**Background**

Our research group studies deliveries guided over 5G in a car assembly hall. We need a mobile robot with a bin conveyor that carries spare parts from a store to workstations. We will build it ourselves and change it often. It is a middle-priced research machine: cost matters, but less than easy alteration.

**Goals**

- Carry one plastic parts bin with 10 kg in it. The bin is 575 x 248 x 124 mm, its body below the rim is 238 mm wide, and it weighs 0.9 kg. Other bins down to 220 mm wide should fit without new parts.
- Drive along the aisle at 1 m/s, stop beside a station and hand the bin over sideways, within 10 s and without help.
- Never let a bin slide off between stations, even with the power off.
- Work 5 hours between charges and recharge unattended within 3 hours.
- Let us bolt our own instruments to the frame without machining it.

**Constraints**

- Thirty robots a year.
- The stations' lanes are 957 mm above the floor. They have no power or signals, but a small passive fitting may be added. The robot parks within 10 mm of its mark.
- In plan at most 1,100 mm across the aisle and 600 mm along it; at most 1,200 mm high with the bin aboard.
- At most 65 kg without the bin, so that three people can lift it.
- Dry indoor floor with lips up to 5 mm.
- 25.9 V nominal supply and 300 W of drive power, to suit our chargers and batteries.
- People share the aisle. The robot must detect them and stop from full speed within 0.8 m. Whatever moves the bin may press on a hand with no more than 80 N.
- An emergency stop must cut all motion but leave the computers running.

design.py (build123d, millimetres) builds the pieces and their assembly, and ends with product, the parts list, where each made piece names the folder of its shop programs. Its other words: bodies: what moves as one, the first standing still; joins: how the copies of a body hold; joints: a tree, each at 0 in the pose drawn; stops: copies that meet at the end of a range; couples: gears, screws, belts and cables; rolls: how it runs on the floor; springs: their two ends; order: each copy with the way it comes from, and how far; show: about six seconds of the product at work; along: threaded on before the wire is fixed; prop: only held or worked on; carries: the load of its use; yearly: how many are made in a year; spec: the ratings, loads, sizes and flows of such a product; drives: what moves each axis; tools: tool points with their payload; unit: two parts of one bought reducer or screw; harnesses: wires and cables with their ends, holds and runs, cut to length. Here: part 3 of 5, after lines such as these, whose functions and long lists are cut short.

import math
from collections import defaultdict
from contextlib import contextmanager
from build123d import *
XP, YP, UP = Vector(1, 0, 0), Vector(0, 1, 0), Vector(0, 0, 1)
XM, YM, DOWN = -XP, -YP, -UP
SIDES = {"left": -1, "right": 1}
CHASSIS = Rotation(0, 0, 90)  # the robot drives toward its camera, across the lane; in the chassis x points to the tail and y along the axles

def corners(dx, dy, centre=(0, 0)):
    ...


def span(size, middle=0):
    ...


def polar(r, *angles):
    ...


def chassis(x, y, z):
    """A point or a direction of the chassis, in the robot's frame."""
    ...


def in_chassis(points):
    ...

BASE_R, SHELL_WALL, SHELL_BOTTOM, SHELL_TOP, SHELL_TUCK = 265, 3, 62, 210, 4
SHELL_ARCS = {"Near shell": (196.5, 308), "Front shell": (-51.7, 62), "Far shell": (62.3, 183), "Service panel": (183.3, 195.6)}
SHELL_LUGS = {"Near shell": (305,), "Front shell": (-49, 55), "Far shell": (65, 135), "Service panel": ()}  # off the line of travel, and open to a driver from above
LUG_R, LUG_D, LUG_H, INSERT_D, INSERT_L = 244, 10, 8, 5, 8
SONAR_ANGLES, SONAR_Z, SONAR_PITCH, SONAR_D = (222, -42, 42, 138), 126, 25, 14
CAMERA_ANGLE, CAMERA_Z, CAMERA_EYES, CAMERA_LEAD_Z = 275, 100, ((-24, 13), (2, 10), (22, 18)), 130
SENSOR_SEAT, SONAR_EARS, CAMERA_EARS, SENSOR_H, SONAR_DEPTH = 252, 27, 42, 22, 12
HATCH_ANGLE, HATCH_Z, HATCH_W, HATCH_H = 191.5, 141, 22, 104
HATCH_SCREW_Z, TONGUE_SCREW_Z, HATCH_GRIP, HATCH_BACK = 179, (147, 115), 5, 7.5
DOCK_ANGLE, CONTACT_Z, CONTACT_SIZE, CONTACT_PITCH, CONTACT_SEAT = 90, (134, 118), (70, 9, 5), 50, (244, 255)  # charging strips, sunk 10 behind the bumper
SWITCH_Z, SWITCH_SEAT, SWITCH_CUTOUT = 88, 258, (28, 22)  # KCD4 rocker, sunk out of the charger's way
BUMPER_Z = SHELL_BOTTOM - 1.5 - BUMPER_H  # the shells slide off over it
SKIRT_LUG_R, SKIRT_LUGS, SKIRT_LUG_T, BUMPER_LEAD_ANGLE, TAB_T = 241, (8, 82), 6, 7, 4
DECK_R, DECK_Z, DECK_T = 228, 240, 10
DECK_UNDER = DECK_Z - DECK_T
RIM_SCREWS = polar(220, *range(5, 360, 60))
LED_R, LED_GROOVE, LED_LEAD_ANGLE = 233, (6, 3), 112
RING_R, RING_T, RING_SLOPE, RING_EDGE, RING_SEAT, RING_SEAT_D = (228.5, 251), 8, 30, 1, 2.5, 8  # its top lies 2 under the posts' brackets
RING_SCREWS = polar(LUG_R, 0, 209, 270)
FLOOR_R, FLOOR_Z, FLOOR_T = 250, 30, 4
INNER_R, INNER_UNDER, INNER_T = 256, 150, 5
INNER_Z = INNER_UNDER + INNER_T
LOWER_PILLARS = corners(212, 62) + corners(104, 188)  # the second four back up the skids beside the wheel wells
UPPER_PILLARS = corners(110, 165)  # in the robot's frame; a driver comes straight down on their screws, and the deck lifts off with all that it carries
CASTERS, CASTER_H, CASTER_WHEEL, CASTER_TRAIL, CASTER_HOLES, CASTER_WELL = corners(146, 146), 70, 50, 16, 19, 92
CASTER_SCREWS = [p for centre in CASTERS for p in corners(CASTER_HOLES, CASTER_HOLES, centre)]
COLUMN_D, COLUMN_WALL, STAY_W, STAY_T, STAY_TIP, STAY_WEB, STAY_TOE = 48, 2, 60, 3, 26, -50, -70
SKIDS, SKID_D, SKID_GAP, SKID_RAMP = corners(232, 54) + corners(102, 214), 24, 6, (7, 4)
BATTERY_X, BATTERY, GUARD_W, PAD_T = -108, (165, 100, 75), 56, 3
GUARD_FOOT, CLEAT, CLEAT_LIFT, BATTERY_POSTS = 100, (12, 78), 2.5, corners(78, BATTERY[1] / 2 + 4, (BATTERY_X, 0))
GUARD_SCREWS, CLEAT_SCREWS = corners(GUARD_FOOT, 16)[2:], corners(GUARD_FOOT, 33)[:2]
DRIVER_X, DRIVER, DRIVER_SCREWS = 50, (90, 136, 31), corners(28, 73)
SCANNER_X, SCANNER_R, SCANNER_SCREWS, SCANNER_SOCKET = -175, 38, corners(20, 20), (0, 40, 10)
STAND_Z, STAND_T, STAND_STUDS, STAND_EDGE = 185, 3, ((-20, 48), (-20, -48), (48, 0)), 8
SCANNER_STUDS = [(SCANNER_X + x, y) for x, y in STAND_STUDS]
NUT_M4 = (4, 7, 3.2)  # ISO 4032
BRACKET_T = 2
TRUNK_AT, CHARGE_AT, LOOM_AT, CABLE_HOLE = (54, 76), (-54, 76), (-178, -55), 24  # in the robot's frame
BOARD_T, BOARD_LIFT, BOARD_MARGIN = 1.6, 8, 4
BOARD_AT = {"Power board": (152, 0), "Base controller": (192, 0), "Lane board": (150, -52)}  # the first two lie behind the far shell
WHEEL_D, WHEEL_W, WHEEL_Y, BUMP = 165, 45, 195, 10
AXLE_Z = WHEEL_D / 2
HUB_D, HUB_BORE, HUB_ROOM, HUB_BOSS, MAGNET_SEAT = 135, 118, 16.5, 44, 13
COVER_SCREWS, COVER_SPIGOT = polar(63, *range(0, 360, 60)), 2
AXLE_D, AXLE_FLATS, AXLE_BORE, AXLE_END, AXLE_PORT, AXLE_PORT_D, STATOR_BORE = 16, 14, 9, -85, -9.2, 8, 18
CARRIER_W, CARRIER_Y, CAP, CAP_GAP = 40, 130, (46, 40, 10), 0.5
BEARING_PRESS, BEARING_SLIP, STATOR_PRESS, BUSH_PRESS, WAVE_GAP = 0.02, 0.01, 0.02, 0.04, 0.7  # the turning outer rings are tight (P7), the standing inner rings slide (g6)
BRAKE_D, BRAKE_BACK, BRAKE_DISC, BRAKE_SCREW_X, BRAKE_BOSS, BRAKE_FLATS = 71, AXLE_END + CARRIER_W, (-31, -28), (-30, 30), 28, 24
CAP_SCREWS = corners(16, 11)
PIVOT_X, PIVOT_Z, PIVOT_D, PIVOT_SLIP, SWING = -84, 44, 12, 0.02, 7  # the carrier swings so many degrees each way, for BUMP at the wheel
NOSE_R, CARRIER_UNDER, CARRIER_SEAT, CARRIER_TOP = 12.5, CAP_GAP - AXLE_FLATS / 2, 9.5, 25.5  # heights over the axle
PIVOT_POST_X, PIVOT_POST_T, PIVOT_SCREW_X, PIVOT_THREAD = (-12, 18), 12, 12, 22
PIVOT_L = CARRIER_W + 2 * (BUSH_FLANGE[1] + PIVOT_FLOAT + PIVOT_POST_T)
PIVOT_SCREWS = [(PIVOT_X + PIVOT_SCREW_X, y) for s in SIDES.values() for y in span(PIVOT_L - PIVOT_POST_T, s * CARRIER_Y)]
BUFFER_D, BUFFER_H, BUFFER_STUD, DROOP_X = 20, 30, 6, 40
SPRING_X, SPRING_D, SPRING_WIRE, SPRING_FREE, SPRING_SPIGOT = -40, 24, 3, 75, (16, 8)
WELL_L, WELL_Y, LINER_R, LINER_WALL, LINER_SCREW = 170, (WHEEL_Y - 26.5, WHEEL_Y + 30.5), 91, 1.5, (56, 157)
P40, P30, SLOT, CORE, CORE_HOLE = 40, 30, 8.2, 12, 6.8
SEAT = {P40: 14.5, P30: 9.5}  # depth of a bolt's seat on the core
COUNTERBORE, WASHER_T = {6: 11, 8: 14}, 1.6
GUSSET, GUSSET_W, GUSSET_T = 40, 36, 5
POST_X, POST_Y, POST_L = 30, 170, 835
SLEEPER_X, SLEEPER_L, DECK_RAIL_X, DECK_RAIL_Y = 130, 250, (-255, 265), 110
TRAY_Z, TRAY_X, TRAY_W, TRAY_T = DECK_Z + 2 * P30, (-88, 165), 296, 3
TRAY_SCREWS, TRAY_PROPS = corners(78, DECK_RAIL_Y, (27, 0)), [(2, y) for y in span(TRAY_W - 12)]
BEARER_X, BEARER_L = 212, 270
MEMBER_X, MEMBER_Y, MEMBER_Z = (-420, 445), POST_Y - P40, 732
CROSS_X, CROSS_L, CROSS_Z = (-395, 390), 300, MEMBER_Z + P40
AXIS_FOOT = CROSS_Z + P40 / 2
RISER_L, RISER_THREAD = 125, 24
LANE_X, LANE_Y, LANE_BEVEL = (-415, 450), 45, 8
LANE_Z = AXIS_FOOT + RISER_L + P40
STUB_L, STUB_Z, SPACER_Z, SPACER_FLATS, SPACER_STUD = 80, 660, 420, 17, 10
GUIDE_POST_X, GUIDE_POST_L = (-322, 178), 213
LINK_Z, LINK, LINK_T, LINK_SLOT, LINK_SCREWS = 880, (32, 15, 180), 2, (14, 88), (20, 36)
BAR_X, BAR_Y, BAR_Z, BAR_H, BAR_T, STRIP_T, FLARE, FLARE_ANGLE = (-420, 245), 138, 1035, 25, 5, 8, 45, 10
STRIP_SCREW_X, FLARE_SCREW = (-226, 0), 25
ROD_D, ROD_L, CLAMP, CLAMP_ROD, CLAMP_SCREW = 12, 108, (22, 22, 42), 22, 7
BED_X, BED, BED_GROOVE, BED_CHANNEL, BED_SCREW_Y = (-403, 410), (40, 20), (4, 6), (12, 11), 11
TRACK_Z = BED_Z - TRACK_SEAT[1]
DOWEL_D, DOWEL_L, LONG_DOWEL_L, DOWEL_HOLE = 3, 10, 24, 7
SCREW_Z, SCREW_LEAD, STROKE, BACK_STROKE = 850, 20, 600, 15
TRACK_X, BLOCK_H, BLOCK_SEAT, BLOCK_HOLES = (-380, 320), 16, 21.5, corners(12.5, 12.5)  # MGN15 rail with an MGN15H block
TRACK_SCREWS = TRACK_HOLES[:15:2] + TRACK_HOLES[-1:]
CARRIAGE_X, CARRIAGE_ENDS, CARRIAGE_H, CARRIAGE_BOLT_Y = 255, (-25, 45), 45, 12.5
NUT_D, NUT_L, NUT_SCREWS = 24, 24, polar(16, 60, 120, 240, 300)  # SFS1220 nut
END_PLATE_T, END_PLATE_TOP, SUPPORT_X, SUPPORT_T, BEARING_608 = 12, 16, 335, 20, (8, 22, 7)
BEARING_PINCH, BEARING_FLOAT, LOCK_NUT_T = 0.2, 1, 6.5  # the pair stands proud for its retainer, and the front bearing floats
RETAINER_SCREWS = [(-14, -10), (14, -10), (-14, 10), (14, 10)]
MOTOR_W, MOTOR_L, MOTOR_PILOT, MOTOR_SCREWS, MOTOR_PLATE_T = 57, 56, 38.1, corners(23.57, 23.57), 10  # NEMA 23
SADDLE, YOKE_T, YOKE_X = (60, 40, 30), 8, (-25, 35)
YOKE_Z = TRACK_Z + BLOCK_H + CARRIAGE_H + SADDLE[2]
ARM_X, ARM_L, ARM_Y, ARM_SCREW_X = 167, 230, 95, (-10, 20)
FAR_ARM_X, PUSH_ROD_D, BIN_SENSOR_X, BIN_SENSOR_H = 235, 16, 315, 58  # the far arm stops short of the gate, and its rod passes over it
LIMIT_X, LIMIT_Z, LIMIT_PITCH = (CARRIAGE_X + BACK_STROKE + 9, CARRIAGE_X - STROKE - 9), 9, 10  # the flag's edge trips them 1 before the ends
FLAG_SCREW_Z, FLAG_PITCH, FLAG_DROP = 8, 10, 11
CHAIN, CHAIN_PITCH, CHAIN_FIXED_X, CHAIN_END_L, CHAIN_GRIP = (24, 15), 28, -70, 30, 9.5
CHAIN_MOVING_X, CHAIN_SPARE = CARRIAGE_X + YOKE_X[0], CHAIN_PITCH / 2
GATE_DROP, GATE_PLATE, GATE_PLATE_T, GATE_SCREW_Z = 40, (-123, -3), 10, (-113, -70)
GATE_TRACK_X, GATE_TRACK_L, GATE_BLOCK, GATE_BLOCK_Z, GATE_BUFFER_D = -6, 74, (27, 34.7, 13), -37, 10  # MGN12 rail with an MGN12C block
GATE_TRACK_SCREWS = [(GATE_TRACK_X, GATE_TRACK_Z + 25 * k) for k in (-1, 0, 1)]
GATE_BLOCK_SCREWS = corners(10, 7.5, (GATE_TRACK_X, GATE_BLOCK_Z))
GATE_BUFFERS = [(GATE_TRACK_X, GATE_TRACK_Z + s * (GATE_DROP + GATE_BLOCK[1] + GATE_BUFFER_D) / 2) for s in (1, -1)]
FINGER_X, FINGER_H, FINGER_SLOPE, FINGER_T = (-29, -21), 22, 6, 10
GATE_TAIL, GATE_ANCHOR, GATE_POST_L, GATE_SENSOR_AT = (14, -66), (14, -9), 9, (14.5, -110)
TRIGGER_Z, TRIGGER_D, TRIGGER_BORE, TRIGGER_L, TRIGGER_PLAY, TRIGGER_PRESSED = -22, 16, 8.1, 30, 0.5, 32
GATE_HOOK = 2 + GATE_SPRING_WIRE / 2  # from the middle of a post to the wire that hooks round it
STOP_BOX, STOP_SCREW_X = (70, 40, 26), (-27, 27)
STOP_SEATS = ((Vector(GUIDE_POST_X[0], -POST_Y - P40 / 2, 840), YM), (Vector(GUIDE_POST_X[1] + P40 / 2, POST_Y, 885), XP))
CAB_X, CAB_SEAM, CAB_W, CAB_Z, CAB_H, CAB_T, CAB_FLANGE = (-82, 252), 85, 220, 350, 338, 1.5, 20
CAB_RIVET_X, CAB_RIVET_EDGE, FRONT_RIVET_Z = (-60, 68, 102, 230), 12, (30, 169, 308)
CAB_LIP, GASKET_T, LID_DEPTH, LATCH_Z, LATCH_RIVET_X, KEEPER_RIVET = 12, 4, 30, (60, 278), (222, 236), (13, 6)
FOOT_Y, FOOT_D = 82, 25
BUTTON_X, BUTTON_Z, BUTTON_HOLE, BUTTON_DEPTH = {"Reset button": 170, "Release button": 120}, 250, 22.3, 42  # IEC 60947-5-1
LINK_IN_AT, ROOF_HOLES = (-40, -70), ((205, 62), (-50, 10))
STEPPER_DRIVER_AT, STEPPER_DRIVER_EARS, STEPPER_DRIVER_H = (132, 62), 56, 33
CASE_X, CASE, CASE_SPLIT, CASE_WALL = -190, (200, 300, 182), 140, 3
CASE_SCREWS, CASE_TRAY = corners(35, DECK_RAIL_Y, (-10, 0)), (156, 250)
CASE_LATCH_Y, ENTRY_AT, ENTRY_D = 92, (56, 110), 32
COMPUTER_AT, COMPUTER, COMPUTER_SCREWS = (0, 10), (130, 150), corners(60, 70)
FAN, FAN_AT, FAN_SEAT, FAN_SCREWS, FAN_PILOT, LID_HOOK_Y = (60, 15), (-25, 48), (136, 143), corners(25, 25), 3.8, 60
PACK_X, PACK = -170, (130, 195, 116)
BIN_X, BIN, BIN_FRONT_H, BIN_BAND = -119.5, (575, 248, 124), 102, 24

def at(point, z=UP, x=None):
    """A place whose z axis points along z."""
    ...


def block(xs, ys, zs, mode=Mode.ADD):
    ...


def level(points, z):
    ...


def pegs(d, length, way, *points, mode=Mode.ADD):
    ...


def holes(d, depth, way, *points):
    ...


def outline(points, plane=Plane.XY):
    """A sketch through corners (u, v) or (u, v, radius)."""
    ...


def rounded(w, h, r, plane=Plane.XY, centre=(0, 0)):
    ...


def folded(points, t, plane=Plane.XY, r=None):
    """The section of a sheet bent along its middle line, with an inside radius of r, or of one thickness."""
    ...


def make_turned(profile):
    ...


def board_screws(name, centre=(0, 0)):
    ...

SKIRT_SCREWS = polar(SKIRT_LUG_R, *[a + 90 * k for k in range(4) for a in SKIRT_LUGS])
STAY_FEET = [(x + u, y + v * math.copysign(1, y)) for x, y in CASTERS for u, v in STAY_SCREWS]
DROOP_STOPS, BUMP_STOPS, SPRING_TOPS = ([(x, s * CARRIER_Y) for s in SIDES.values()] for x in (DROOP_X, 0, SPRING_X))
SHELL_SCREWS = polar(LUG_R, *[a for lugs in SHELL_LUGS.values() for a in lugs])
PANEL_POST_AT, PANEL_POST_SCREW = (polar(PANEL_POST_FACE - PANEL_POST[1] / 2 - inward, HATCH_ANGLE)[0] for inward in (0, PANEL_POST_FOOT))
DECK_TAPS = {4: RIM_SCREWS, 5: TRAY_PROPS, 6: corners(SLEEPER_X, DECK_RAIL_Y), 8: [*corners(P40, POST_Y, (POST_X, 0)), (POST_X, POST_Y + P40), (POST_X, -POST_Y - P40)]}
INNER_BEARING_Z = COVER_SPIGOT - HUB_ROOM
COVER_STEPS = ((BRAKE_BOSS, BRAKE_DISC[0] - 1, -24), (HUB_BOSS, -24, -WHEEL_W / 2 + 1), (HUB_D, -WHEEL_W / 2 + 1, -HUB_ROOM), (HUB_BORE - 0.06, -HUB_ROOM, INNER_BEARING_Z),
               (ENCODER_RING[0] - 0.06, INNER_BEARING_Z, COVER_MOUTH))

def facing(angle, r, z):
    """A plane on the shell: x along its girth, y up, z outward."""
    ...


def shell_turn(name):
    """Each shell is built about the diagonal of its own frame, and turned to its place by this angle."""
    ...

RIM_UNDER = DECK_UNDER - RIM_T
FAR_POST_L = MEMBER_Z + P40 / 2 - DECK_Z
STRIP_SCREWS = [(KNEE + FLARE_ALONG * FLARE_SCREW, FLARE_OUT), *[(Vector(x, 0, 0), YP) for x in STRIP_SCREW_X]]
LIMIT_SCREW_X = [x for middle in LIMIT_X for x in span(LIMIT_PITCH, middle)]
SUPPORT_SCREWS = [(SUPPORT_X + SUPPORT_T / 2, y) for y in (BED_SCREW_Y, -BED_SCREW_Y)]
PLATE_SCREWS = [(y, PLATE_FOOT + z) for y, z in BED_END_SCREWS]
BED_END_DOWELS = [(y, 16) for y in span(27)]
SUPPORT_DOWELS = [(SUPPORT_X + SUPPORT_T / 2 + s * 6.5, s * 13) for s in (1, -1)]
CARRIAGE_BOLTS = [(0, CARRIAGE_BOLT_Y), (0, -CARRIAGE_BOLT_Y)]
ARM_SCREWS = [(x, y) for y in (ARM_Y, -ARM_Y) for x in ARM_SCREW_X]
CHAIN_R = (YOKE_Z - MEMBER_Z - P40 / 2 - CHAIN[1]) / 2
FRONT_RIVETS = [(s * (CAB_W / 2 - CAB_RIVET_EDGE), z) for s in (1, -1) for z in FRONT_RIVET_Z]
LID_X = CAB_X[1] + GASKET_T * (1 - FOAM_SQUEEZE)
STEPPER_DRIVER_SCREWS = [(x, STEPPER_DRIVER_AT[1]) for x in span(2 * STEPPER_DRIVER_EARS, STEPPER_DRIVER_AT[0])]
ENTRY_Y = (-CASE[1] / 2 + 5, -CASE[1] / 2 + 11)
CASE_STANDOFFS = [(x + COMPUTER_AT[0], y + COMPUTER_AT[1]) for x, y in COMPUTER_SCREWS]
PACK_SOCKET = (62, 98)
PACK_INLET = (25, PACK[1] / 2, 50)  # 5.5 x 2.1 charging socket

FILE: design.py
def make_power_pack():
    depth, width, height = PACK
    with BuildPart() as part:
        extrude(rounded(depth, width, 10), height)
        fillet(part.edges().group_by(Axis.Z)[-1], 6)
        front, near = Plane.YZ.offset(-depth / 2), Plane.XZ.offset(width / 2)
        extrude(rounded(76, 74, 4, front, (-46, 52)), 1, mode=Mode.SUBTRACT)  # field for the rating plate
        extrude(rounded(78, 66, 4, front, (44, 46)), 2, mode=Mode.SUBTRACT)  # control panel
        extrude(rounded(26, 16, 2, front.offset(2), (54, 44)), -4)  # switch
        pegs(6, 3, XM, (2 - depth / 2, 52, 63))  # lamp
        pegs(12, 4, XM, (2 - depth / 2, 16, 60), (2 - depth / 2, 16, 32))  # terminals
        pegs(10, 4, XM, (-depth / 2, 16, 88))  # knob
        extrude(rounded(52, 6, 2, near, (-22, 103)), 2.5)  # hood of the grille
        extrude(rounded(30, 48, 4, Plane.XY.offset(height - 1), (-43, 22)), 3)  # fuse cover
        extrude(rounded(56, 74, 4, near, (-22, 56)), -1.5, mode=Mode.SUBTRACT)
        for k in range(7):
            extrude(rounded(44, 4, 1.5, near, (-22, 29 + 9 * k)), -4, mode=Mode.SUBTRACT)  # fan grille
        extrude(folded([(-78, height + 1), (-55, height + 1), (-35, height + 10), (35, height + 10), (55, height + 1), (78, height + 1)], 3, Plane.YZ, 15), 12, both=True)  # handle
        for y in (-68, 68):
            block(span(32), span(22, y), (height - 1, height + 5))
            pegs(8, 2, UP, (0, y, height + 5))
        holes(12, 12, XP, (-depth / 2, *PACK_SOCKET))
        holes(6, 10, YM, PACK_INLET)
    return part.part


def make_pack_plug():
    return make_turned([(0, -11), (6, -11), (6, 0), (12, 0), (12, 22, 6), (6, 34), (4, 56), (0, 56)])


def make_bin():
    (length, width, height), wall = BIN, 2.5
    front, ledge = -length / 2, height - BIN_BAND
    with BuildPart() as part:
        extrude(rounded(length - 4, width - 12, 8), ledge)
        extrude(rounded(length, width, 8, Plane.XY.offset(ledge - wall)), BIN_BAND + wall)
        extrude(rounded(length, width + 3, 8, Plane.XY.offset(height)), -wall)  # lip
        extrude(rounded(length - 4 - 2 * wall, width - 12 - 2 * wall, 6, Plane.XY.offset(wall)), height, mode=Mode.SUBTRACT)
        extrude(rounded(length - 8, width - 8, 5, Plane.XY.offset(ledge)), height, mode=Mode.SUBTRACT)
        with GridLocations(46, width - 12, 11, 2):
            block(span(3), span(2), (4, ledge - 1))  # ribs
            for x in (-4, 4):
                block(span(2.5, x), span(5), (ledge - 1, height - 3))  # slots for dividers
        with GridLocations(46, width - 12 - 2 * wall, 11, 2):
            block(span(3), span(2), (wall, ledge - 1))  # ribs inside
        extrude(outline([(front - 1, BIN_FRONT_H), (front + 20, BIN_FRONT_H, 12), (front + 42, height + 1), (front - 1, height + 1)], Plane.XZ), width, both=True, mode=Mode.SUBTRACT)
        block((front - 1, front + 4), span(124), (ledge - 2, BIN_FRONT_H + 12))  # grip
        extrude(folded([(-66, ledge), (-66, 54), (66, 54), (66, ledge)], 3, Plane.YZ.offset(front - 1), 5), 4, dir=XP)  # label frame
        for y in range(-54, 55, 27):
            extrude(outline([(front + 2.5, 62), (front + 2.5, ledge), (front - 1, ledge)], Plane.XZ.offset(y)), 1.5, both=True)
    return part.part


# ---------------------------------------------------------------- where each copy sits, in the order of assembly
# Every screw and stud that goes into a metal thread has a locking patch

PLACES, BODIES, JOINS, SPRINGS, BENCHES, MOUNTS = defaultdict(list), defaultdict(list, frame=[]), [], [], [[]], defaultdict(list)
FRAMES = [Location()]
SCREW_KINDS = {"Cap screw": "ISO4762", "Button screw": "ISO7380", "Countersunk screw": "ISO10642", "Tapping screw": "TAPPING", "Set screw": "ISO4026", "Hexagon screw": "ISO4017"}


@contextmanager
def within(frame):
    """Places and ways are given in this frame, which is turned about the origin."""
    FRAMES.append(frame)
    yield
    FRAMES.pop()


def turned(vector):
    return Vector(*[round(v, 9) + 0 for v in (FRAMES[-1] * Location(vector)).position])


def place(piece, where, body=None):
    PLACES[piece].append(FRAMES[-1] * (where if isinstance(where, Location) else Location(where)))
    name = f"{piece}-{len(PLACES[piece])}"
    if body:
        BODIES[body].append(name)
    return name


def step(names, way, travel):
    BENCHES[-1].append({"put": names, "from": list(turned(way)), "travel": travel})


def put(piece, *places, way=UP, travel=60, body=None, join=None):
    """One step: copies of a piece come in from way. join is (other copy, how). Gives the last copy's name."""
    names = [place(piece, where, body) for where in places]
    step(names, way, travel)
    JOINS.extend([name, *join] for name in names if join)
    return names[-1]


def fasten(piece, way, *points, body=None, travel=None):
    """Screws or rivets whose heads bear at these points and look along way."""
    return put(piece, *[at(p, way) for p in points], way=way, travel=travel or float(piece.split("x")[-1]) + 15, body=body)


def slot_nut(piece, point, face, way, travel, body=None):
    put(piece, at(point, face, way), way=way, travel=travel, body=body)


def gusset(corner, a, b, nuts=(None, None), both=True, body=None):
    """A corner bracket with legs along a and b; nuts gives, for each leg, the way and travel of its slot nut."""
    corner = Vector(corner)
    for leg, face, nut in zip((a, b), (b, a), nuts):
        if nut:
            slot_nut("Slot nut M8", corner + leg * GUSSET / 2, face, *nut, body=body)
    name = put("Gusset", at(corner, b, a), way=(a + b).normalized(), travel=25, body=body)
    for leg, face in ((a, b), (b, a))[:1 + both]:
        fasten("Cap screw M8x14", face, corner + leg * GUSSET / 2 + face * GUSSET_T, body=body)
    return name


def bearing(size, where, way, inner, outer, travel=70):
    names = [place(f"Bearing {size} inner", where, inner), place(f"Bearing {size} outer", where, outer)]
    step(names, way, travel)
    return names


def board(name, z, clinched=None, turn=0, screw="Button screw M3x6"):
    feet = board_screws(name, BOARD_AT[name])
    if clinched:
        put("Clinch standoff", *level(feet, z), way=DOWN, travel=15, join=(clinched, "press"))
    else:
        put("Board spacer", *level(feet, z))
    put(name, Location((*BOARD_AT[name], z + BOARD_LIFT), turn), travel=140)
    fasten(screw, UP, *level(feet, z + BOARD_LIFT + BOARD_T))


def mounts(host, face, *spots, body=None):
    """Tie mounts stuck to a face of host; a spot is the harness that it holds, a point, and the way the harness runs."""
    put("Tie mount", *[at(point, face, along) for _, point, along in spots], way=face, travel=20, body=body, join=(host, "glue"))
    for copy, (harness, point, along) in zip(BENCHES[-1][-1]["put"], spots):
        MOUNTS[harness].append((copy, turned(point), turned(face), turned(along)))


@contextmanager
def group(name, way=UP, travel=150):
    BENCHES.append([])
    yield
    steps = BENCHES.pop()
    BENCHES[-1].append({"group": name, "steps": steps})
    step(["@" + name], way, travel)


def on(where, *points):
    return [(where * Location(p)).position for p in points]

def lay_drive(side, s):
    arm, wheel, out, y = f"{side} arm", f"{side} wheel", YP * s, s * CARRIER_Y
    hub, pivot, seat = at((0, s * WHEEL_Y, AXLE_Z), out), Vector(PIVOT_X, y, PIVOT_Z), Vector(SPRING_X, y, AXLE_Z + CARRIER_SEAT)
    feet = [p for p in PIVOT_SCREWS if p[1] * s > 0]
    put("Carrier buffer", (DROOP_X, y, FLOOR_Z))
    with group(f"{side} carrier"):
        carrier = put("Axle carrier", at((0, y + CARRIER_W / 2, AXLE_Z), YM), body=arm)
        for way in (YP, YM):
            put("Pivot bush", at(pivot + way * CARRIER_W / 2, way), way=way, body=arm, join=(carrier, "press"))
        put("Spring spigot", seat, body=arm)
        fasten("Button screw M5x16", UP, seat + UP * SPRING_SPIGOT[1], body=arm)
        put("Pivot pin", at(pivot + YM * PIVOT_L / 2, YP), way=YM, travel=80)
        for (_, v), way in zip(feet, (YM, YP)):
            put("Pivot post", (PIVOT_X, v, FLOOR_Z), way=way)
        fasten("Set screw M4x6", XM, *[(PIVOT_X + PIVOT_POST_X[0], v, PIVOT_Z) for _, v in feet])
    fasten("Countersunk screw M5x20", DOWN, *level(feet, FLOOR_Z - FLOOR_T))
    with group(f"{side} hub motor", DOWN, 200):
        axle = put("Axle", hub, body=arm)
        put("Port bush", hub * at((AXLE_BORE / 2, 0, AXLE_PORT), XP), way=XP, body=arm, join=(axle, "press"))
        stator = put("Stator", hub, way=out, body=arm, join=(axle, "press"))
        put("Encoder head", hub, way=-out, travel=80, body=arm, join=(stator, "glue"))
        # The bung slides on over the threaded lead, before its plugs; neutral-cure silicone fills it round the sleeve's end and between the wires
        put("Axle bung", hub * Location((0, 0, AXLE_END)), way=-out, body=arm, join=(axle, "press"))
        put("Wave washer", hub * Location((0, 0, HUB_ROOM - WAVE_GAP)), way=out, body=arm)
        with group(f"{side} rotor", out, 60):
            drum = put("Hub", hub, body=wheel)
            JOINS.append([bearing(6001, hub * Location((0, 0, HUB_ROOM)), -out, arm, wheel)[1], drum, "press"])
            put("Magnet ring", hub, way=-out, body=wheel, join=(drum, "glue"))
            put("Tyre", hub, way=out, body=wheel, join=(drum, "glue"))
        with group(f"{side} motor cover", -out, 70):
            cover = put("Hub cover", hub, body=wheel)
            JOINS.append([bearing(6903, hub * Location((0, 0, INNER_BEARING_Z - 7)), out, arm, wheel)[1], cover, "press"])
            put("Encoder ring", hub * Location((0, 0, INNER_BEARING_Z)), way=out, body=wheel, join=(cover, "glue"))
        fasten("Button screw M4x12", -out, *on(hub, *level(COVER_SCREWS, COVER_STEPS[2][1])), body=wheel)
        step([place("Brake", hub, arm), place("Brake disc", hub, wheel)], -out, 70)
    put("Axle cap", (0, y, AXLE_Z - AXLE_FLATS / 2 - CAP[2]), way=DOWN, body=arm)
    fasten("Cap screw M4x45", -out, *on(hub, *[(x, 0, AXLE_END) for x in BRAKE_SCREW_X]), body=arm)
    fasten("Cap screw M6x20", DOWN, *[(u, y + v, AXLE_Z - AXLE_FLATS / 2 - CAP[2]) for u, v in CAP_SCREWS], body=arm, travel=70)
    SPRINGS.append({"copy": put("Wheel spring", seat, travel=90), "from": ["frame", list(chassis(SPRING_X, y, INNER_UNDER))], "to": [arm, list(chassis(*seat))]})
    put("Wheel liner", at((0, 0, FLOOR_Z), UP, XP * s), travel=160)
    fasten("Button screw M4x8", UP, *[(x, y, FLOOR_Z + TAB_T) for x, y in corners(*LINER_SCREW) if y * s > 0])


def lay_shell(name):
    first, last = SHELL_ARCS[name]
    with group(name.lower(), facing((first + last) / 2, 1, 0).z_dir, 120):
        shell = put(name, Rotation(0, 0, shell_turn(name)))
        if SHELL_LUGS[name]:
            put("Insert", *level(polar(LUG_R, *SHELL_LUGS[name]), RIM_UNDER), join=(shell, "press"))  # knurled, and set with heat
        if first < CAMERA_ANGLE < last:
            put("Insert", *[facing(HATCH_ANGLE, BASE_R - HATCH_BACK, z).location for z in TONGUE_SCREW_Z], way=facing(HATCH_ANGLE, 1, 0).z_dir, join=(shell, "press"))
        for piece, angle, z, ears in [("Camera", CAMERA_ANGLE, CAMERA_Z, CAMERA_EARS), *[("Ultrasonic sensor", a, SONAR_Z, SONAR_EARS) for a in SONAR_ANGLES]]:
            if first < angle < last:
                seat = facing(angle, SENSOR_SEAT, z)
                put(piece, seat.location, way=-seat.z_dir)
                fasten("Tapping screw 2.9x9.5", -seat.z_dir, *on(seat.location, (ears, 0, -3), (-ears, 0, -3)))
        if first < DOCK_ANGLE < last:
            put("Charging strip", *[facing(DOCK_ANGLE, CONTACT_SEAT[1], z).location for z in CONTACT_Z], way=YP)
            studs = [(x, CONTACT_SEAT[0], z) for z in CONTACT_Z for x in span(CONTACT_PITCH)]
            put("Contact sleeve", *[at(p, YP) for p in studs], way=YM)
            fasten("Button screw M4x16", YM, *studs)
            put("Main switch", facing(DOCK_ANGLE, SWITCH_SEAT, SWITCH_Z).location, way=YP, join=(shell, "snap"))


SONAR_MOUNTS = {k: [(x, s * 125, YM * s), *[(-65, s * 36, XP), (20, s * 28, XP), (110, s * 22, XP)] * (x < 0)] for k, (x, s) in enumerate(((-100, 1), (-100, -1), (100, -1), (100, 1)), 1)}


@within(CHASSIS)
def lay_chassis():
    put("Bottom plate", (0, 0, FLOOR_Z - FLOOR_T))
    put("Skid", *level(SKIDS, SKID_GAP), way=DOWN)
    fasten("Button screw M6x16", UP, *level(SKIDS, FLOOR_Z))
    put("Caster stay", *[at((x, y, FLOOR_Z), UP, XP * y) for x, y in CASTERS])
    fasten("Button screw M4x8", UP, *level(STAY_FEET, FLOOR_Z + STAY_T))
    for k in range(4):
        skirt = put("Skirt", Rotation(0, 0, 90 * k))
        JOINS.append(["Bumper edge-1", skirt, "glue"])
    fasten("Button screw M4x10", UP, *level(SKIRT_SCREWS, FLOOR_Z + SKIRT_LUG_T))
    put("Bumper edge", (0, 0, BUMPER_Z))
    for side, s in SIDES.items():
        lay_drive(side, s)
    put("Lower pillar", *level(LOWER_PILLARS, FLOOR_Z))
    fasten("Button screw M6x16", DOWN, *level(LOWER_PILLARS, FLOOR_Z - FLOOR_T))
    put("Battery post", *level(BATTERY_POSTS, FLOOR_Z))
    battery = put("Battery", (BATTERY_X, 0, FLOOR_Z), travel=160)
    put("Battery pad", (BATTERY_X, 0, FLOOR_Z + BATTERY[2]), join=(battery, "glue"))
    put("Battery guard", (BATTERY_X, 0, FLOOR_Z), travel=160)
    fasten("Thumb screw M4x6", UP, *[(BATTERY_X + x, y, FLOOR_Z + BRACKET_T) for x, y in GUARD_SCREWS])
    cleat = [(BATTERY_X + x, y) for x, y in CLEAT_SCREWS]
    put("Cleat spacer", *level(cleat, FLOOR_Z))
    put("Guard cleat", (BATTERY_X, 0, FLOOR_Z + CLEAT_LIFT), travel=160)
    fasten("Button screw M4x10", UP, *level(cleat, FLOOR_Z + CLEAT_LIFT + BRACKET_T))
    put("Wheel driver", (DRIVER_X, 0, FLOOR_Z), travel=160)
    fasten("Button screw M4x8", UP, *[(DRIVER_X + x, y, FLOOR_Z + TAB_T) for x, y in DRIVER_SCREWS])
    board("Power board", FLOOR_Z)
    mounts("Bottom plate-1", UP, ("Bumper", (209, 4, FLOOR_Z), YM), *[(f"{side.title()} brake", (80, s * 102, FLOOR_Z), (XP + YM * s).normalized()) for side, s in SIDES.items()])
    put("Caster column", *level(CASTERS, CASTER_H + STAY_T), travel=100)
    with group("inner plate", travel=220):
        inner = put("Inner plate", (0, 0, INNER_UNDER))
        put("Upper pillar", *level(in_chassis(UPPER_PILLARS), INNER_Z))
        fasten("Button screw M6x16", DOWN, *level(in_chassis(UPPER_PILLARS), INNER_UNDER))
        put("Panel post", CHASSIS.inverse() * Location((*PANEL_POST_AT, INNER_Z), HATCH_ANGLE + 90))
        fasten("Button screw M4x12", DOWN, *level(in_chassis([PANEL_POST_SCREW]), INNER_UNDER))
        put("Carrier buffer", *[at(p, DOWN) for p in level(BUMP_STOPS, INNER_UNDER)], way=DOWN)
        put("Spring spigot", *level(SPRING_TOPS, INNER_UNDER - SPRING_SPIGOT[1]), way=DOWN)
        fasten("Button screw M5x16", DOWN, *level(SPRING_TOPS, INNER_UNDER - SPRING_SPIGOT[1]))
        fasten("Hexagon screw M4x40", DOWN, *level(SCANNER_STUDS, INNER_UNDER))
        put("Plate grommet", *level(in_chassis([TRUNK_AT, CHARGE_AT]), INNER_Z), join=(inner, "snap"))
    fasten("Cap screw M5x25", UP, *level(PIVOT_SCREWS, INNER_Z))  # long enough to draw the plate down on the springs
    fasten("Button screw M6x16", UP, *level(LOWER_PILLARS, INNER_Z))
    for k, (x, y) in enumerate(CASTERS, 1):
        step([place("Caster plate", (x, y, 0)), place("Caster fork", (x, y, 0), f"caster fork {k}"),
              place("Caster wheel", at((x - CASTER_TRAIL, y, CASTER_WHEEL / 2), YP), f"caster wheel {k}")], DOWN, 80)
    fasten("Cap screw M5x100", DOWN, *level(CASTER_SCREWS, CASTER_H - 2.5))
    put("Nut M5", *level(CASTER_SCREWS, INNER_Z))
    board("Base controller", INNER_Z, turn=180, screw="Thumb screw M3x6")
    mounts(inner, UP, *[(f"Sonar {k}", (x, y, INNER_Z), along) for k, spots in SONAR_MOUNTS.items() for x, y, along in spots],
           ("Scanner", (-150, 78, INNER_Z), XP), ("Base CAN", (64, 88, INNER_Z), XM))
    put("Nut M4", *level(SCANNER_STUDS, STAND_Z - STAND_T - NUT_M4[2]))
    with group("scanner", XM, 140):
        put("Scanner stand", (SCANNER_X, 0, STAND_Z - STAND_T))
        put("Laser scanner", (SCANNER_X, 0, STAND_Z))
        fasten("Button screw M3x8", DOWN, *[(SCANNER_X + x, y, STAND_Z - STAND_T) for x, y in SCANNER_SCREWS])
    put("Nut M4", *level(SCANNER_STUDS, STAND_Z))


def lay_skin():
    for name in SHELL_ARCS:
        lay_shell(name)
    for screw, heights in (("Button screw M4x16", [HATCH_SCREW_Z]), ("Button screw M4x10", TONGUE_SCREW_Z)):
        fasten(screw, facing(HATCH_ANGLE, 1, 0).z_dir, *[facing(HATCH_ANGLE, BASE_R - HATCH_GRIP, z).origin for z in heights])
    with group("deck"):
        deck = put("Deck", (0, 0, DECK_UNDER))
        rim = put("Top rim", (0, 0, RIM_UNDER), way=DOWN)
        fasten("Button screw M4x16", DOWN, *level(RIM_SCREWS, RIM_UNDER))
        put("LED ring", (0, 0, DECK_UNDER - LED_GROOVE[1]), join=(rim, "glue"))
        put("Deck grommet", (*LOOM_AT, DECK_Z), join=(deck, "snap"))
        put("Tray grommet", *level([TRUNK_AT, CHARGE_AT], DECK_Z), join=(deck, "snap"))
    fasten("Countersunk screw M6x20", UP, *level(UPPER_PILLARS, DECK_Z))
    put("Light ring", (0, 0, DECK_UNDER))
    fasten("Tapping screw 2.9x9.5", UP, *level(RING_SCREWS, DECK_UNDER + RING_SEAT))
    fasten("Button screw M4x20", UP, *level(SHELL_SCREWS, DECK_UNDER + RING_SEAT))


def lay_underframe():
    put("Sleeper", *[at((x, -SLEEPER_L / 2, DECK_Z + P30 / 2), YP, XM) for x in span(2 * SLEEPER_X)])
    put("Deck rail", *[at((DECK_RAIL_X[0], y, TRAY_Z - P30 / 2), XP) for y in span(2 * DECK_RAIL_Y)])
    nuts = [*TRAY_SCREWS, *[(CASE_X + x, y) for x, y in CASE_SCREWS], *[(BEARER_X, y) for y in span(2 * DECK_RAIL_Y)]]
    for x, y in sorted(nuts):
        slot_nut("Small slot nut", (x, y, TRAY_Z), UP, XP, DECK_RAIL_X[1] - x + 20)
    fasten("Cap screw M6x60", UP, *level(DECK_TAPS[6], TRAY_Z - SEAT[P30]))
    put("Tray prop", *level(TRAY_PROPS, DECK_Z))
    tray = put("Tray", (0, 0, TRAY_Z))
    fasten("Button screw M5x12", UP, *level(TRAY_PROPS, TRAY_Z + TRAY_T))
    fasten("Button screw M6x10", UP, *level(TRAY_SCREWS, TRAY_Z + TRAY_T))
    put("Tray grommet", (*TRUNK_AT, TRAY_Z + TRAY_T), join=(tray, "snap"))
    put("Bearer", at((BEARER_X, -BEARER_L / 2, TRAY_Z + P40 / 2), YP, XM))
    for s in (-1, 1):
        slot_nut("Slot nut M8", (BEARER_X, s * FOOT_Y, TRAY_Z + P40), UP, YP * s, 80)
    seats = [Vector(BEARER_X, y, TRAY_Z + P40 - SEAT[P40]) for y in span(2 * DECK_RAIL_Y)]
    put("Washer", *seats)
    fasten("Cap screw M6x35", UP, *[seat + UP * WASHER_T for seat in seats])
    for s, piece, length in ((-1, "Main post", POST_L), (1, "Far post", FAR_POST_L)):
        foot, inside = Vector(POST_X, s * POST_Y, DECK_Z), s * (POST_Y - P40 / 2)
        put(piece, foot)
        for way in (XM, XP, YP * s):
            gusset(foot + way * P40 / 2, way, UP, (None, (UP, length)))
        put("Stub", at((POST_X + P40 / 2 - STUB_L, s * MEMBER_Y, STUB_Z), XP), way=YM * s)
        gusset((POST_X - P40 / 2, inside, STUB_Z), XM, YP * s, ((XM, 40), (UP, length)))
        slot_nut("Slot nut M8", (POST_X, s * CAB_W / 2, STUB_Z), YM * s, XP, 40)
        for z in (SPACER_Z, MEMBER_Z):
            slot_nut("Slot nut M8", (POST_X, inside, z), YM * s, UP, length)
        put("Cabinet spacer", at((POST_X, inside, SPACER_Z), YM * s), way=YM * s, travel=30)
        put("Cabinet foot", (BEARER_X, s * FOOT_Y, TRAY_Z + P40))


def lay_cabinet():
    base = (0, 0, CAB_Z)
    with group("cabinet", travel=740):
        floor = put("Cabinet floor", base)
        put("Sheet grommet", *level([TRUNK_AT, LINK_IN_AT], CAB_Z + CAB_T), join=(floor, "snap"))
        board("Lane board", CAB_Z, clinched=floor)
        put("Stepper driver", (*STEPPER_DRIVER_AT, CAB_Z + CAB_T))
        fasten("Button screw M4x12", UP, *level(STEPPER_DRIVER_SCREWS, CAB_Z + CAB_T + TAB_T))
        put("Nut M4", *[at(p, DOWN) for p in level(STEPPER_DRIVER_SCREWS, CAB_Z)], way=DOWN)
        for s, side in ((-1, "Near"), (1, "Far")):
            put(f"{side} front panel", base, way=YP * s)
            put(f"{side} rear panel", base, way=YP * s)
            fasten("Rivet 3x3", YP * s, *[(x, s * CAB_W / 2, CAB_Z + CAB_RIVET_EDGE) for x in CAB_RIVET_X])
        mounts("Far rear panel-1", YM, *[(name, (x, CAB_W / 2 - CAB_T, CAB_Z + 140), DOWN) for name, x in (("Stepper encoder", 115), ("Reset button", 140), ("Stop button 2", 170), ("Stepper", 200))])
        mounts("Far front panel-1", YM, *[(name, (x, CAB_W / 2 - CAB_T, CAB_Z + 200), DOWN) for name, x in (("Gate sensor", -40), ("Stop button 1", -15))], ("Release button", (70, CAB_W / 2 - CAB_T, CAB_Z + 140), DOWN))
        mounts("Near rear panel-1", YP, *[(name, (x, CAB_T - CAB_W / 2, CAB_Z + 110), DOWN) for name, x in (("Home switch", 125), ("End switch", 150), ("Bin sensor", 175))])
        mounts(floor, UP, ("Lane CAN", (28, -72, CAB_Z + CAB_T), XM))
        for name, x in BUTTON_X.items():
            put(name, at((x, CAB_W / 2, CAB_Z + BUTTON_Z), YP), way=YP)
            put(f"{name} nut", at((x, CAB_W / 2 - CAB_T, CAB_Z + BUTTON_Z), YM), way=YM)
    fasten("Button screw M8x20", UP, *[(BEARER_X, y, CAB_Z + CAB_T) for y in span(2 * FOOT_Y)])
    for s in (-1, 1):
        fasten("Cap screw M8x14", YM * s, *[(POST_X, s * (CAB_W / 2 - CAB_T), z) for z in (SPACER_Z, STUB_Z)])
    roof = put("Cabinet roof", (0, 0, CAB_Z + CAB_H), travel=420)
    for s in (-1, 1):
        fasten("Rivet 3x3", YP * s, *[(x, s * CAB_W / 2, CAB_Z + CAB_H - CAB_RIVET_EDGE) for x in CAB_RIVET_X])
    put("Sheet grommet", *level(ROOF_HOLES, CAB_Z + CAB_H), join=(roof, "snap"))


def close_cabinet():
    middle = CAB_Z + CAB_H / 2
    put("Cabinet end", at((CAB_X[0] - CAB_T, 0, CAB_Z), XP), way=XM)
    fasten("Rivet 3x3", XM, *[(CAB_X[0] - CAB_T, y, CAB_Z + z) for y, z in FRONT_RIVETS])
    put("Cover gasket", at((CAB_X[1], 0, middle), XP), way=XP, join=("Near rear panel-1", "glue"))
    spots = [(s, CAB_Z + z) for s in (-1, 1) for z in LATCH_Z]
    with group("cabinet cover", XP):
        put("Cabinet cover", at((LID_X, 0, middle), XP))
        for s, z in spots:
            put("Latch keeper", at((LID_X + KEEPER_RIVET[0], s * CAB_W / 2, z), YP * s), way=YP * s)
            fasten("Rivet 3x3", YP * s, *[(LID_X + KEEPER_RIVET[0], s * (CAB_W / 2 + CAB_T), v) for v in span(2 * KEEPER_RIVET[1], z)])
    for s, z in spots:
        put("Toggle latch", at((0, s * CAB_W / 2, z), YP * s), way=YP * s)
        fasten("Rivet 3x3", YP * s, *[(x, s * (CAB_W / 2 + CAB_T), z) for x in LATCH_RIVET_X])


def lay_lower_frame():
    top, length = MEMBER_Z + P40 / 2, MEMBER_X[1] - MEMBER_X[0]
    for s in (-1, 1):
        outside = s * (MEMBER_Y + P40 / 2)
        put("Long member", at((MEMBER_X[0], s * MEMBER_Y, MEMBER_Z), XP, UP * s), travel=380)
        fasten("Cap screw M8x35", YM * s, (POST_X, outside - s * (P40 - SEAT[P40]), MEMBER_Z))
        gusset((POST_X + P40 / 2, outside, MEMBER_Z), XP, YP * s, ((XP, length / 2), (UP, 380)))
        for x, way in zip(GUIDE_POST_X, (XM, XP)):
            put("Guide post", (x, s * POST_Y, top - P40), way=YP * s)
            gusset((x + P40 / 2, outside, MEMBER_Z), XP, YP * s, ((way, 260), (UP, GUIDE_POST_L)))
    for seat, face in STOP_SEATS:
        for z in STOP_SCREW_X:
            slot_nut("Slot nut M6", seat + UP * z, face, UP, 140)
        put("Stop button", at(seat, face, UP), way=face)
        fasten("Cap screw M6x20", face, *[seat + UP * z + face * 10 for z in STOP_SCREW_X], travel=50)
    slot_nut("Slot nut M6", (CHAIN_FIXED_X + 8, MEMBER_Y, top), UP, XM, length / 2)
    for x, way in zip(CROSS_X, (XP, XM)):
        put("Cross member", at((x, -CROSS_L / 2, CROSS_Z), YP))
        for s in (-1, 1):
            gusset(Vector(x, s * MEMBER_Y, top) + way * P40 / 2, way, UP, ((-way, 120), (YP * s, 40)))
        slot_nut("Slot nut M6", (x, 0, AXIS_FOOT), UP, YM, CROSS_L / 2 + 20)
    mounts("Long member-2", YM, *[(name, (x, MEMBER_Y - P40 / 2, MEMBER_Z), XP) for name, x in (("Bin sensor", 110), ("Gate sensor", -280))])
    mounts("Long member-1", DOWN, ("Stop button 1", (-260, -MEMBER_Y, MEMBER_Z - P40 / 2), XP))
    mounts("Long member-2", DOWN, ("Stop button 2", (270, MEMBER_Y, MEMBER_Z - P40 / 2), YM))
    mounts("Long member-1", YP, *[("End switch", (x, P40 / 2 - MEMBER_Y, MEMBER_Z), XP) for x in (-240, 90)])
    mounts("Cross member-2", DOWN, *[(name, (CROSS_X[1], y, CROSS_Z - P40 / 2), XM) for name, y in (("Stepper", 30), ("Stepper encoder", 60))])


def along_screw(x):
    return at((x, 0, SCREW_Z), XP)


def lay_pusher():
    moving, seat, nut_x, rear = {"body": "pusher"}, TRACK_Z + BLOCK_H, CARRIAGE_X + CARRIAGE_ENDS[1], SUPPORT_X + SUPPORT_T + BEARING_PINCH
    carried = lambda points, z: [(CARRIAGE_X + x, y, z) for x, y in points]
    bed = put("Axis bed", (0, 0, AXIS_FOOT), travel=300)
    for x, way in zip(BED_X, (XM, XP)):
        for pin, (y, z) in zip(("Dowel", "Diamond pin"), BED_END_DOWELS):
            put(pin, at(Vector(x, y, AXIS_FOOT + z) - way * DOWEL_L / 2, way), way=way, travel=20, join=(bed, "press"))
    fasten("Countersunk screw M6x30", UP, *[(x, 0, TRACK_Z) for x in CROSS_X])
    step([place("Linear rail", (0, 0, TRACK_Z)), place("Linear block", (CARRIAGE_X, 0, TRACK_Z), "pusher")], UP, 40)
    fasten("Cap screw M3x12", UP, *[(x, 0, TRACK_Z + 5.5) for x in TRACK_SCREWS])
    put("Carriage", (CARRIAGE_X, 0, seat), **moving)
    fasten("Cap screw M3x25", UP, *carried(BLOCK_HOLES, seat + BLOCK_SEAT), **moving)
    step([place("Ball screw", along_screw(0), "screw"), place("Ball nut", along_screw(nut_x), "pusher")], XP, 850)
    fasten("Cap screw M4x20", XP, *on(along_screw(nut_x), *level(NUT_SCREWS, 10)), **moving)
    put("Screw support", along_screw(SUPPORT_X), way=XP, travel=100)
    put("Long dowel", *level(SUPPORT_DOWELS, AXIS_FOOT), way=DOWN, travel=30, join=(bed, "press"))
    fasten("Cap screw M4x30", DOWN, *level(SUPPORT_SCREWS, AXIS_FOOT))
    for k in (2, 1):
        bearing(608, along_screw(rear - k * BEARING_608[2]), XP, "screw", None, 90)
    put("Bearing retainer", along_screw(rear), way=XP)
    fasten("Cap screw M3x8", XP, *on(along_screw(rear), *level(RETAINER_SCREWS, BRACKET_T)))
    put("Spacer ring", along_screw(rear), way=XP, body="screw")
    put("Lock nut", along_screw(rear + 4), way=XP, body="screw")
    JOINS.append([bearing(608, along_screw(BED_X[0] - BEARING_608[2]), XM, "screw", None)[0], "Ball screw-1", "press"])
    put("End plate", along_screw(BED_X[0] - END_PLATE_T), way=XM)
    fasten("Cap screw M4x16", XM, *on(along_screw(BED_X[0] - END_PLATE_T), *level(PLATE_SCREWS, 5)))
    switch_z = AXIS_FOOT + LIMIT_Z
    put("Limit switch", *[(x, -BED[0] / 2, switch_z) for x in LIMIT_X], way=YM)
    fasten("Cap screw M3x25", YM, *[(x, -BED[0] / 2 - 10, switch_z) for x in LIMIT_SCREW_X])
    put("Switch flag", (CARRIAGE_X, -BED[0] / 2, seat), way=YM, **moving)
    fasten("Cap screw M3x8", YM, *[(x, -BED[0] / 2 - BRACKET_T, seat + FLAG_SCREW_Z) for x in span(FLAG_PITCH, CARRIAGE_X)], **moving)
    coupling = put("Coupling", along_screw(BED_X[1] - 32), way=XP, body="screw", join=("Ball screw-1", "clamp"))
    put("Motor plate", along_screw(BED_X[1]), way=XP)
    fasten("Cap screw M4x20", XP, *on(along_screw(BED_X[1]), *level(PLATE_SCREWS, MOTOR_PLATE_T)))
    motor = along_screw(BED_X[1] + MOTOR_PLATE_T)
    step([place("Stepper", motor), place("Stepper shaft", motor, "screw")], XP, 50)
    JOINS.append([coupling, "Stepper shaft-1", "clamp"])
    fasten("Cap screw M4x12", XP, *on(motor, *level(MOTOR_SCREWS, 5)))
    put("Saddle", (CARRIAGE_X, 0, seat + CARRIAGE_H), **moving)
    with group("pusher fork", travel=200):
        put("Yoke", (CARRIAGE_X, 0, YOKE_Z), **moving)
        under = YOKE_Z + YOKE_T
        for piece, front, y in (("Pusher arm", ARM_X, -ARM_Y), ("Far arm", FAR_ARM_X, ARM_Y)):
            put(piece, at((front, y, under + P40 / 2), XP), **moving)
            for x in ARM_SCREW_X:
                slot_nut("Slot nut M8", (CARRIAGE_X + x, y, under), DOWN, XP, ARM_L, **moving)
            gusset((front, y, under + P40), XP, UP, ((XM, 40), None), both=False, **moving)
        rod = Vector(FAR_ARM_X, ARM_Y, under + P40 + GUSSET / 2)
        put("Push rod", at(rod, XM), way=XM, **moving)
        fasten("Cap screw M8x16", XP, rod + XP * GUSSET_T, **moving)
        fasten("Button screw M8x20", DOWN, *carried(ARM_SCREWS, YOKE_Z), **moving)
        slot_nut("Slot nut M6", (BIN_SENSOR_X, ARM_Y, under + P40), UP, XP, ARM_L, **moving)
        mounts("Far arm-1", YP, ("Pusher", (CARRIAGE_X - 8, ARM_Y + P40 / 2, under + P40 / 2), XM), **moving)
        put("Bin sensor", (BIN_SENSOR_X, ARM_Y, under + P40), **moving)
        fasten("Button screw M6x10", UP, (BIN_SENSOR_X, ARM_Y, under + P40 + 3), **moving)
    fasten("Cap screw M6x50", UP, *carried(CARRIAGE_BOLTS, YOKE_Z + YOKE_T), **moving)
    fixed = Vector(CHAIN_FIXED_X + 8, MEMBER_Y, MEMBER_Z + P40 / 2)
    chain = [place("Chain end", fixed), place("Chain end", at((CHAIN_MOVING_X + 8, MEMBER_Y, YOKE_Z), DOWN), **moving),
             place("Energy chain", (CHAIN_MOVING_X + CHAIN_END_L + CHAIN_SPARE, MEMBER_Y, YOKE_Z - CHAIN[1] / 2 - CHAIN_R))]
    BENCHES[-1].append({"put": chain, "path": [[-150, 0, 0], [0, 0, 340]]})
    fasten("Button screw M6x10", UP, fixed + UP * 3)
    fasten("Button screw M6x10", DOWN, (CHAIN_MOVING_X + 8, MEMBER_Y, YOKE_Z - 3), **moving)


def on_gate(offset):
    """The gate's frame, offset outward from the far rail; its z axis points at the rail."""
    return at((CROSS_X[0], LANE_Y + P40 / 2 + offset, LANE_Z), YM)


TRIGGER_ROOT = on(on_gate(GATE_PLATE_T + GATE_BLOCK[2] + FINGER_T / 2), (FINGER_X[0], TRIGGER_Z, 0))[0]


def lay_lane():
    for x in CROSS_X:
        for s in (-1, 1):
            put("Riser", (x, s * LANE_Y, AXIS_FOOT), travel=200)
            gusset((x, s * (LANE_Y + P40 / 2), AXIS_FOOT), YP * s, UP, ((YP * s, 90), (UP, RISER_L)))
    for z in GATE_SCREW_Z:
        slot_nut("Slot nut M6", (CROSS_X[0], LANE_Y + P40 / 2, LANE_Z + z), YP, UP, RISER_L)
    put("Lane rail", *[at((LANE_X[0], y, LANE_Z - P40 / 2), XP) for y in span(2 * LANE_Y)], travel=180)
    fasten("Cap screw M8x45", UP, *[(x, y, LANE_Z - SEAT[P40]) for x in CROSS_X for y in span(2 * LANE_Y)])

def lay_gate():
    moving, reach = {"body": "gate"}, GATE_PLATE_T + GATE_BLOCK[2] + FINGER_T
    plate, finger, spring = on_gate(GATE_PLATE_T), on_gate(reach), on_gate(reach + GATE_POST_L)
    put("Gate plate", plate, way=YP)
    fasten("Countersunk screw M6x20", YP, *on(plate, *[(0, z, 0) for z in GATE_SCREW_Z]))
    step([place("Gate rail", plate), place("Gate block", plate, "gate")], YP, 40)
    fasten("Cap screw M3x12", YP, *on(plate, *level(GATE_TRACK_SCREWS[:2], -3.5)))
    fasten("Cap screw M3x12", YP, *on(plate, (*GATE_TRACK_SCREWS[2], -3.5)))
    BENCHES[-1][-1]["aside"] = {"Gate block-1": [0, 0, -GATE_DROP]}
    put("Gate buffer", *[at(p, YP) for p in on(plate, *level(GATE_BUFFERS, 0))], way=YP)
    put("Gate sensor", plate * Location(GATE_SENSOR_AT), way=YP)
    fasten("Cap screw M3x12", YP, *on(plate, (*GATE_SENSOR_AT, -4)))
    put("Long spring post", at(on(plate, (*GATE_ANCHOR, 0))[0], YP), way=YP)
    put("Gate finger", finger, way=YP, **moving)
    put("Small washer", *[at(p, YP) for p in on(finger, *level(GATE_BLOCK_SCREWS, 0))], way=YP, **moving)
    fasten("Cap screw M3x14", YP, *on(finger, *level(GATE_BLOCK_SCREWS, -1)), **moving)
    put("Short spring post", at(on(finger, (*GATE_TAIL, 0))[0], YP), way=YP, **moving)
    put("Trigger roller", at(TRIGGER_ROOT + XM * TRIGGER_PLAY / 2, XM), way=XM, body="trigger roller")
    put("Gate pin", at(TRIGGER_ROOT, XM), way=XM, travel=70, **moving)
    low, high = on(spring, (GATE_TAIL[0], GATE_TAIL[1] - GATE_HOOK, 0), (GATE_ANCHOR[0], GATE_ANCHOR[1] + GATE_HOOK, 0))
    SPRINGS.append({"copy": put("Gate spring", low, way=XP, travel=30), "from": ["gate", list(low)], "to": ["frame", list(high)]})


def lay_guides():
    for s in (-1, 1):
        out, face = YP * s, s * (POST_Y + P40 / 2)
        for x in GUIDE_POST_X:
            for z in LINK_SCREWS:
                slot_nut("Slot nut M6", (x, face, LINK_Z + z), out, UP, 60)
            put("Guide link", at((x, face, LINK_Z), UP, XP * s), way=out)
            fasten("Cap screw M6x12", out, *[(x, face + s * LINK_T, LINK_Z + z) for z in LINK_SCREWS])
            put("Rod clamp", at((x, face + s * LINK_T, BAR_Z - CLAMP_ROD), UP, XP * s), way=out)
            fasten("Button screw M5x10", -out, (x, face, BAR_Z - CLAMP_ROD + CLAMP_SCREW))
        bar = at((0, s * BAR_Y, BAR_Z), UP * s, XP)
        with group(f"{'far' if s > 0 else 'near'} guide", -out, 110):
            put("Guide bar", bar)
            put("Wear strip", bar, way=-out)
            for k, (point, way) in enumerate(STRIP_SCREWS):
                fasten(f"Countersunk screw M4x{20 if k else 12}", (-way.X, -s * way.Y, 0), *on(bar, point - way * STRIP_T))
            put("Nut M4", *[at((x, s * (BAR_Y + BAR_T), BAR_Z), out) for x in STRIP_SCREW_X], way=out)
            put("Guide rod", *[at((x, s * (BAR_Y + BAR_T), BAR_Z), out) for x in GUIDE_POST_X], way=out)
            fasten("Countersunk screw M5x20", -out, *[(x, s * (BAR_Y - STRIP_T), BAR_Z) for x in GUIDE_POST_X])
        fasten("Button screw M8x16", UP, *[(x, face + s * (LINK_T + CLAMP[1] / 2), BAR_Z + ROD_D / 2 + 16) for x in GUIDE_POST_X])


CASE_FOOT = Location((CASE_X, 0, TRAY_Z))
COMPUTER_FOOT = CASE_FOOT * Location((*COMPUTER_AT, CASE_WALL + BOARD_LIFT))
ENTRY = at(on(CASE_FOOT, (ENTRY_AT[0], ENTRY_Y[0], ENTRY_AT[1]))[0], YM)
ANTENNAS = corners(40, 95)
PACK_FOOT = Vector(PACK_X, 0, TRAY_Z + CASE[2] + PAD_T)


def lay_case():
    mounts("Deck rail-1", YM, ("Scanner", (-222, -DECK_RAIL_Y - P30 / 2, TRAY_Z - P30 / 2), XP))
    mounts("Deck rail-2", YP, ("Pack charge", (-105, DECK_RAIL_Y + P30 / 2, TRAY_Z - P30 / 2), XM))
    with group("control case", XM, 220):
        case = put("Control case", CASE_FOOT)
        mounts(case, DOWN, *[(name, (CASE_X - 77, y, TRAY_Z), along) for name, y, along in (("Pack", 10, YP), ("Base CAN", -115, YM))])
        with group("computer tray"):
            tray = put("Case tray", CASE_FOOT * Location((0, 0, CASE_WALL)))
            put("Clinch standoff", *on(CASE_FOOT, *level(CASE_STANDOFFS, CASE_WALL)), way=DOWN, travel=15, join=(tray, "press"))
            computer = put("Computer", COMPUTER_FOOT)
            fasten("Button screw M3x6", UP, *on(COMPUTER_FOOT, *level(COMPUTER_SCREWS, BOARD_T)))
            put("Heat sink", *on(COMPUTER_FOOT, (-25, 20, 6)), join=(computer, "glue"))
            modem = put("Modem", *on(COMPUTER_FOOT, (35, 0, 4)))
            put("Modem heat sink", *on(COMPUTER_FOOT, (35, 22, 6.3)), join=(modem, "glue"))
            fasten("Cap screw M2x4", UP, *on(COMPUTER_FOOT, (35, 50, 4.8)))
        gland = put("Entry gland", ENTRY, way=YP, travel=30)
        put("Gland nut", ENTRY, way=YM)
        put("Cable entry", ENTRY, way=YM, join=(gland, "press"))
        put("Fan", CASE_FOOT * at((FAN_AT[0], FAN_SEAT[0], FAN_AT[1]), YM), way=YM, travel=30)
        fasten("Tapping screw 4.8x16", YP, *on(CASE_FOOT, *[(FAN_AT[0] + x, FAN_SEAT[1], FAN_AT[1] + z) for x, z in FAN_SCREWS]))
    fasten("Cap screw M6x12", UP, *on(CASE_FOOT, *level(CASE_SCREWS, CASE_WALL + BRACKET_T)), travel=170)


def close_case():
    with group("case lid", travel=60):
        lid = put("Case lid", CASE_FOOT * Location((0, 0, CASE_SPLIT)), join=("Control case-1", "snap"))  # two hooks, and two latches that close over centre
        put("Antenna", *[at(p, DOWN) for p in on(CASE_FOOT, *level(ANTENNAS, CASE[2] - CASE_WALL))], way=DOWN, travel=100, join=(lid, "glue"))
    BENCHES[-1][-1] = {"put": ["@case lid"], "path": [[-5, 0, 0], [0, 0, 60]]}
    for y in (-60, 60):
        JOINS.append(["Power pack-1", put("Grip pad", PACK_FOOT + (0, y, -PAD_T), join=(lid, "glue")), "glue"])  # hook and loop: each half is stuck on, and the pack peels off
    pack = put("Power pack", PACK_FOOT, travel=40)
    put("Pack plug", at(PACK_FOOT + (-PACK[0] / 2, *PACK_SOCKET), XM), way=XM, travel=30, join=(pack, "press"))  # held by its socket's contact springs


for stage in (lay_chassis, lay_skin, lay_underframe, lay_cabinet, lay_lower_frame, lay_pusher, lay_lane, lay_gate, lay_guides, close_cabinet, lay_case, close_case):
    stage()
put("Bin", (BIN_X, 0, LANE_Z), travel=140, body="bin")


# ---------------------------------------------------------------- wiring
#
# Rail      Source                                    Feeds
# BAT       battery 21 to 29.4 V, fuse 20 A, switch   DRIVE, +12V and PACK, by AWG12 (21 A)
# CHARGE    the dock's 10 A, fuse 15 A, ideal diode   BAT. Logic and pack take 2.5 A of it at most, so 20 Ah are back in 2.7 h, for 6 h of work; the controller sees it on DOCKED
# DRIVE     relays K1 and K2 in series, 15 A peak     wheel driver, whose intake is limited to 14 A; through 3 A the stepper driver, 1 A
# +12V      3 A converter on the power board          both controllers, the wheel driver's logic and the lane's sensors 0.55 A, light ring 0.4 A, relay coils 0.2 A, brakes 1.2 A
# +5V       a 1 A converter on each controller        3.3 V logic, four ultrasonic sensors, the stepper driver's inputs
# PACK      fuse 3 A and transistor Q5                the power pack's charging inlet, 2 A, by "Pack charge"; off while the battery is under a quarter
# PACK_12V  power pack, fuse 5 A in its plug          computer, modem and fan 2 A, from their USB ports scanner and camera, and by "Lane CAN" the brake release
#
# Hub motors, 15 A peak: wheel driver, by "Left motor" and "Right motor", which carry their encoders and Hall sensors too. It ramps at 1.0 m/s2, 2.8 N m a wheel.
# Brakes, 3.2 N m, on without current: power board J9 and J10, by "Left brake" and "Right brake". Transistor Q3 and relay K3 feed them in series, and LIFTED shows a short in either.
# While K2 and K3 are off, the release button (lane board J13) lifts them as long as it is held, from +12V or PACK_12V: the robot then rolls at 15 N.
# Home, end, bin and gate sensors: lane board J5 to J7 and J12, by their own leads. The pusher moves out only while the gate is down.
# Ultrasonic sensors: base controller J4 to J7, by "Sonar 1" to "Sonar 4". Scanner, camera and fan: computer, by their own leads.
# Each stop button (lane board J2, a JST XA 4, and J9, an XA 5; "Trunk") and the bumper (power board J7) open two loops: STOP_A feeds K1's coil, STOP_B those of K2 and K3. Logic and encoders stay up.
# The controller sees both loops, and keeps the relays open until the reset button (lane board J11) is pressed. It then closes K1, waits for DRIVE to charge through
# the resistor across K2, and closes K2; a welded contact shows on SENSE, and stops the start.
# The scanner's field is 1200 wide, for the lane's overhang, and at 1 m/s 900 long. With anything in it the robot creeps at 0.1 m/s, from which it stops within the bumper's 5.
# Sills on its map it takes at 0.3 m/s. The controller kicks its watchdog only on a fresh scan, so a hung controller, computer or scanner drops the relays.
# CAN runs from the wheel driver over the base controller and the computer to the lane board, with 120 ohms at its ends.

HARNESSES = []


def listed(words):
    return {key: list(value) if isinstance(value, (tuple, Vector)) else value for key, value in words.items()}


def socket(name, ref, **more):
    return {"board": f"{name}-1", "ref": ref, **more}


def end(copy, by, point, out, **more):
    return listed({"on": copy, "by": by, "at": point, "out": out, **more})


def hold(by, point, along, **more):
    return listed({"by": by, "at": point, "along": along, **more})


def tie(harness, d, k=0):
    copy, point, face, along = MOUNTS[harness][k]
    return listed({"tie": copy, "at": point + face * (5.1 + d / 2), "along": along})
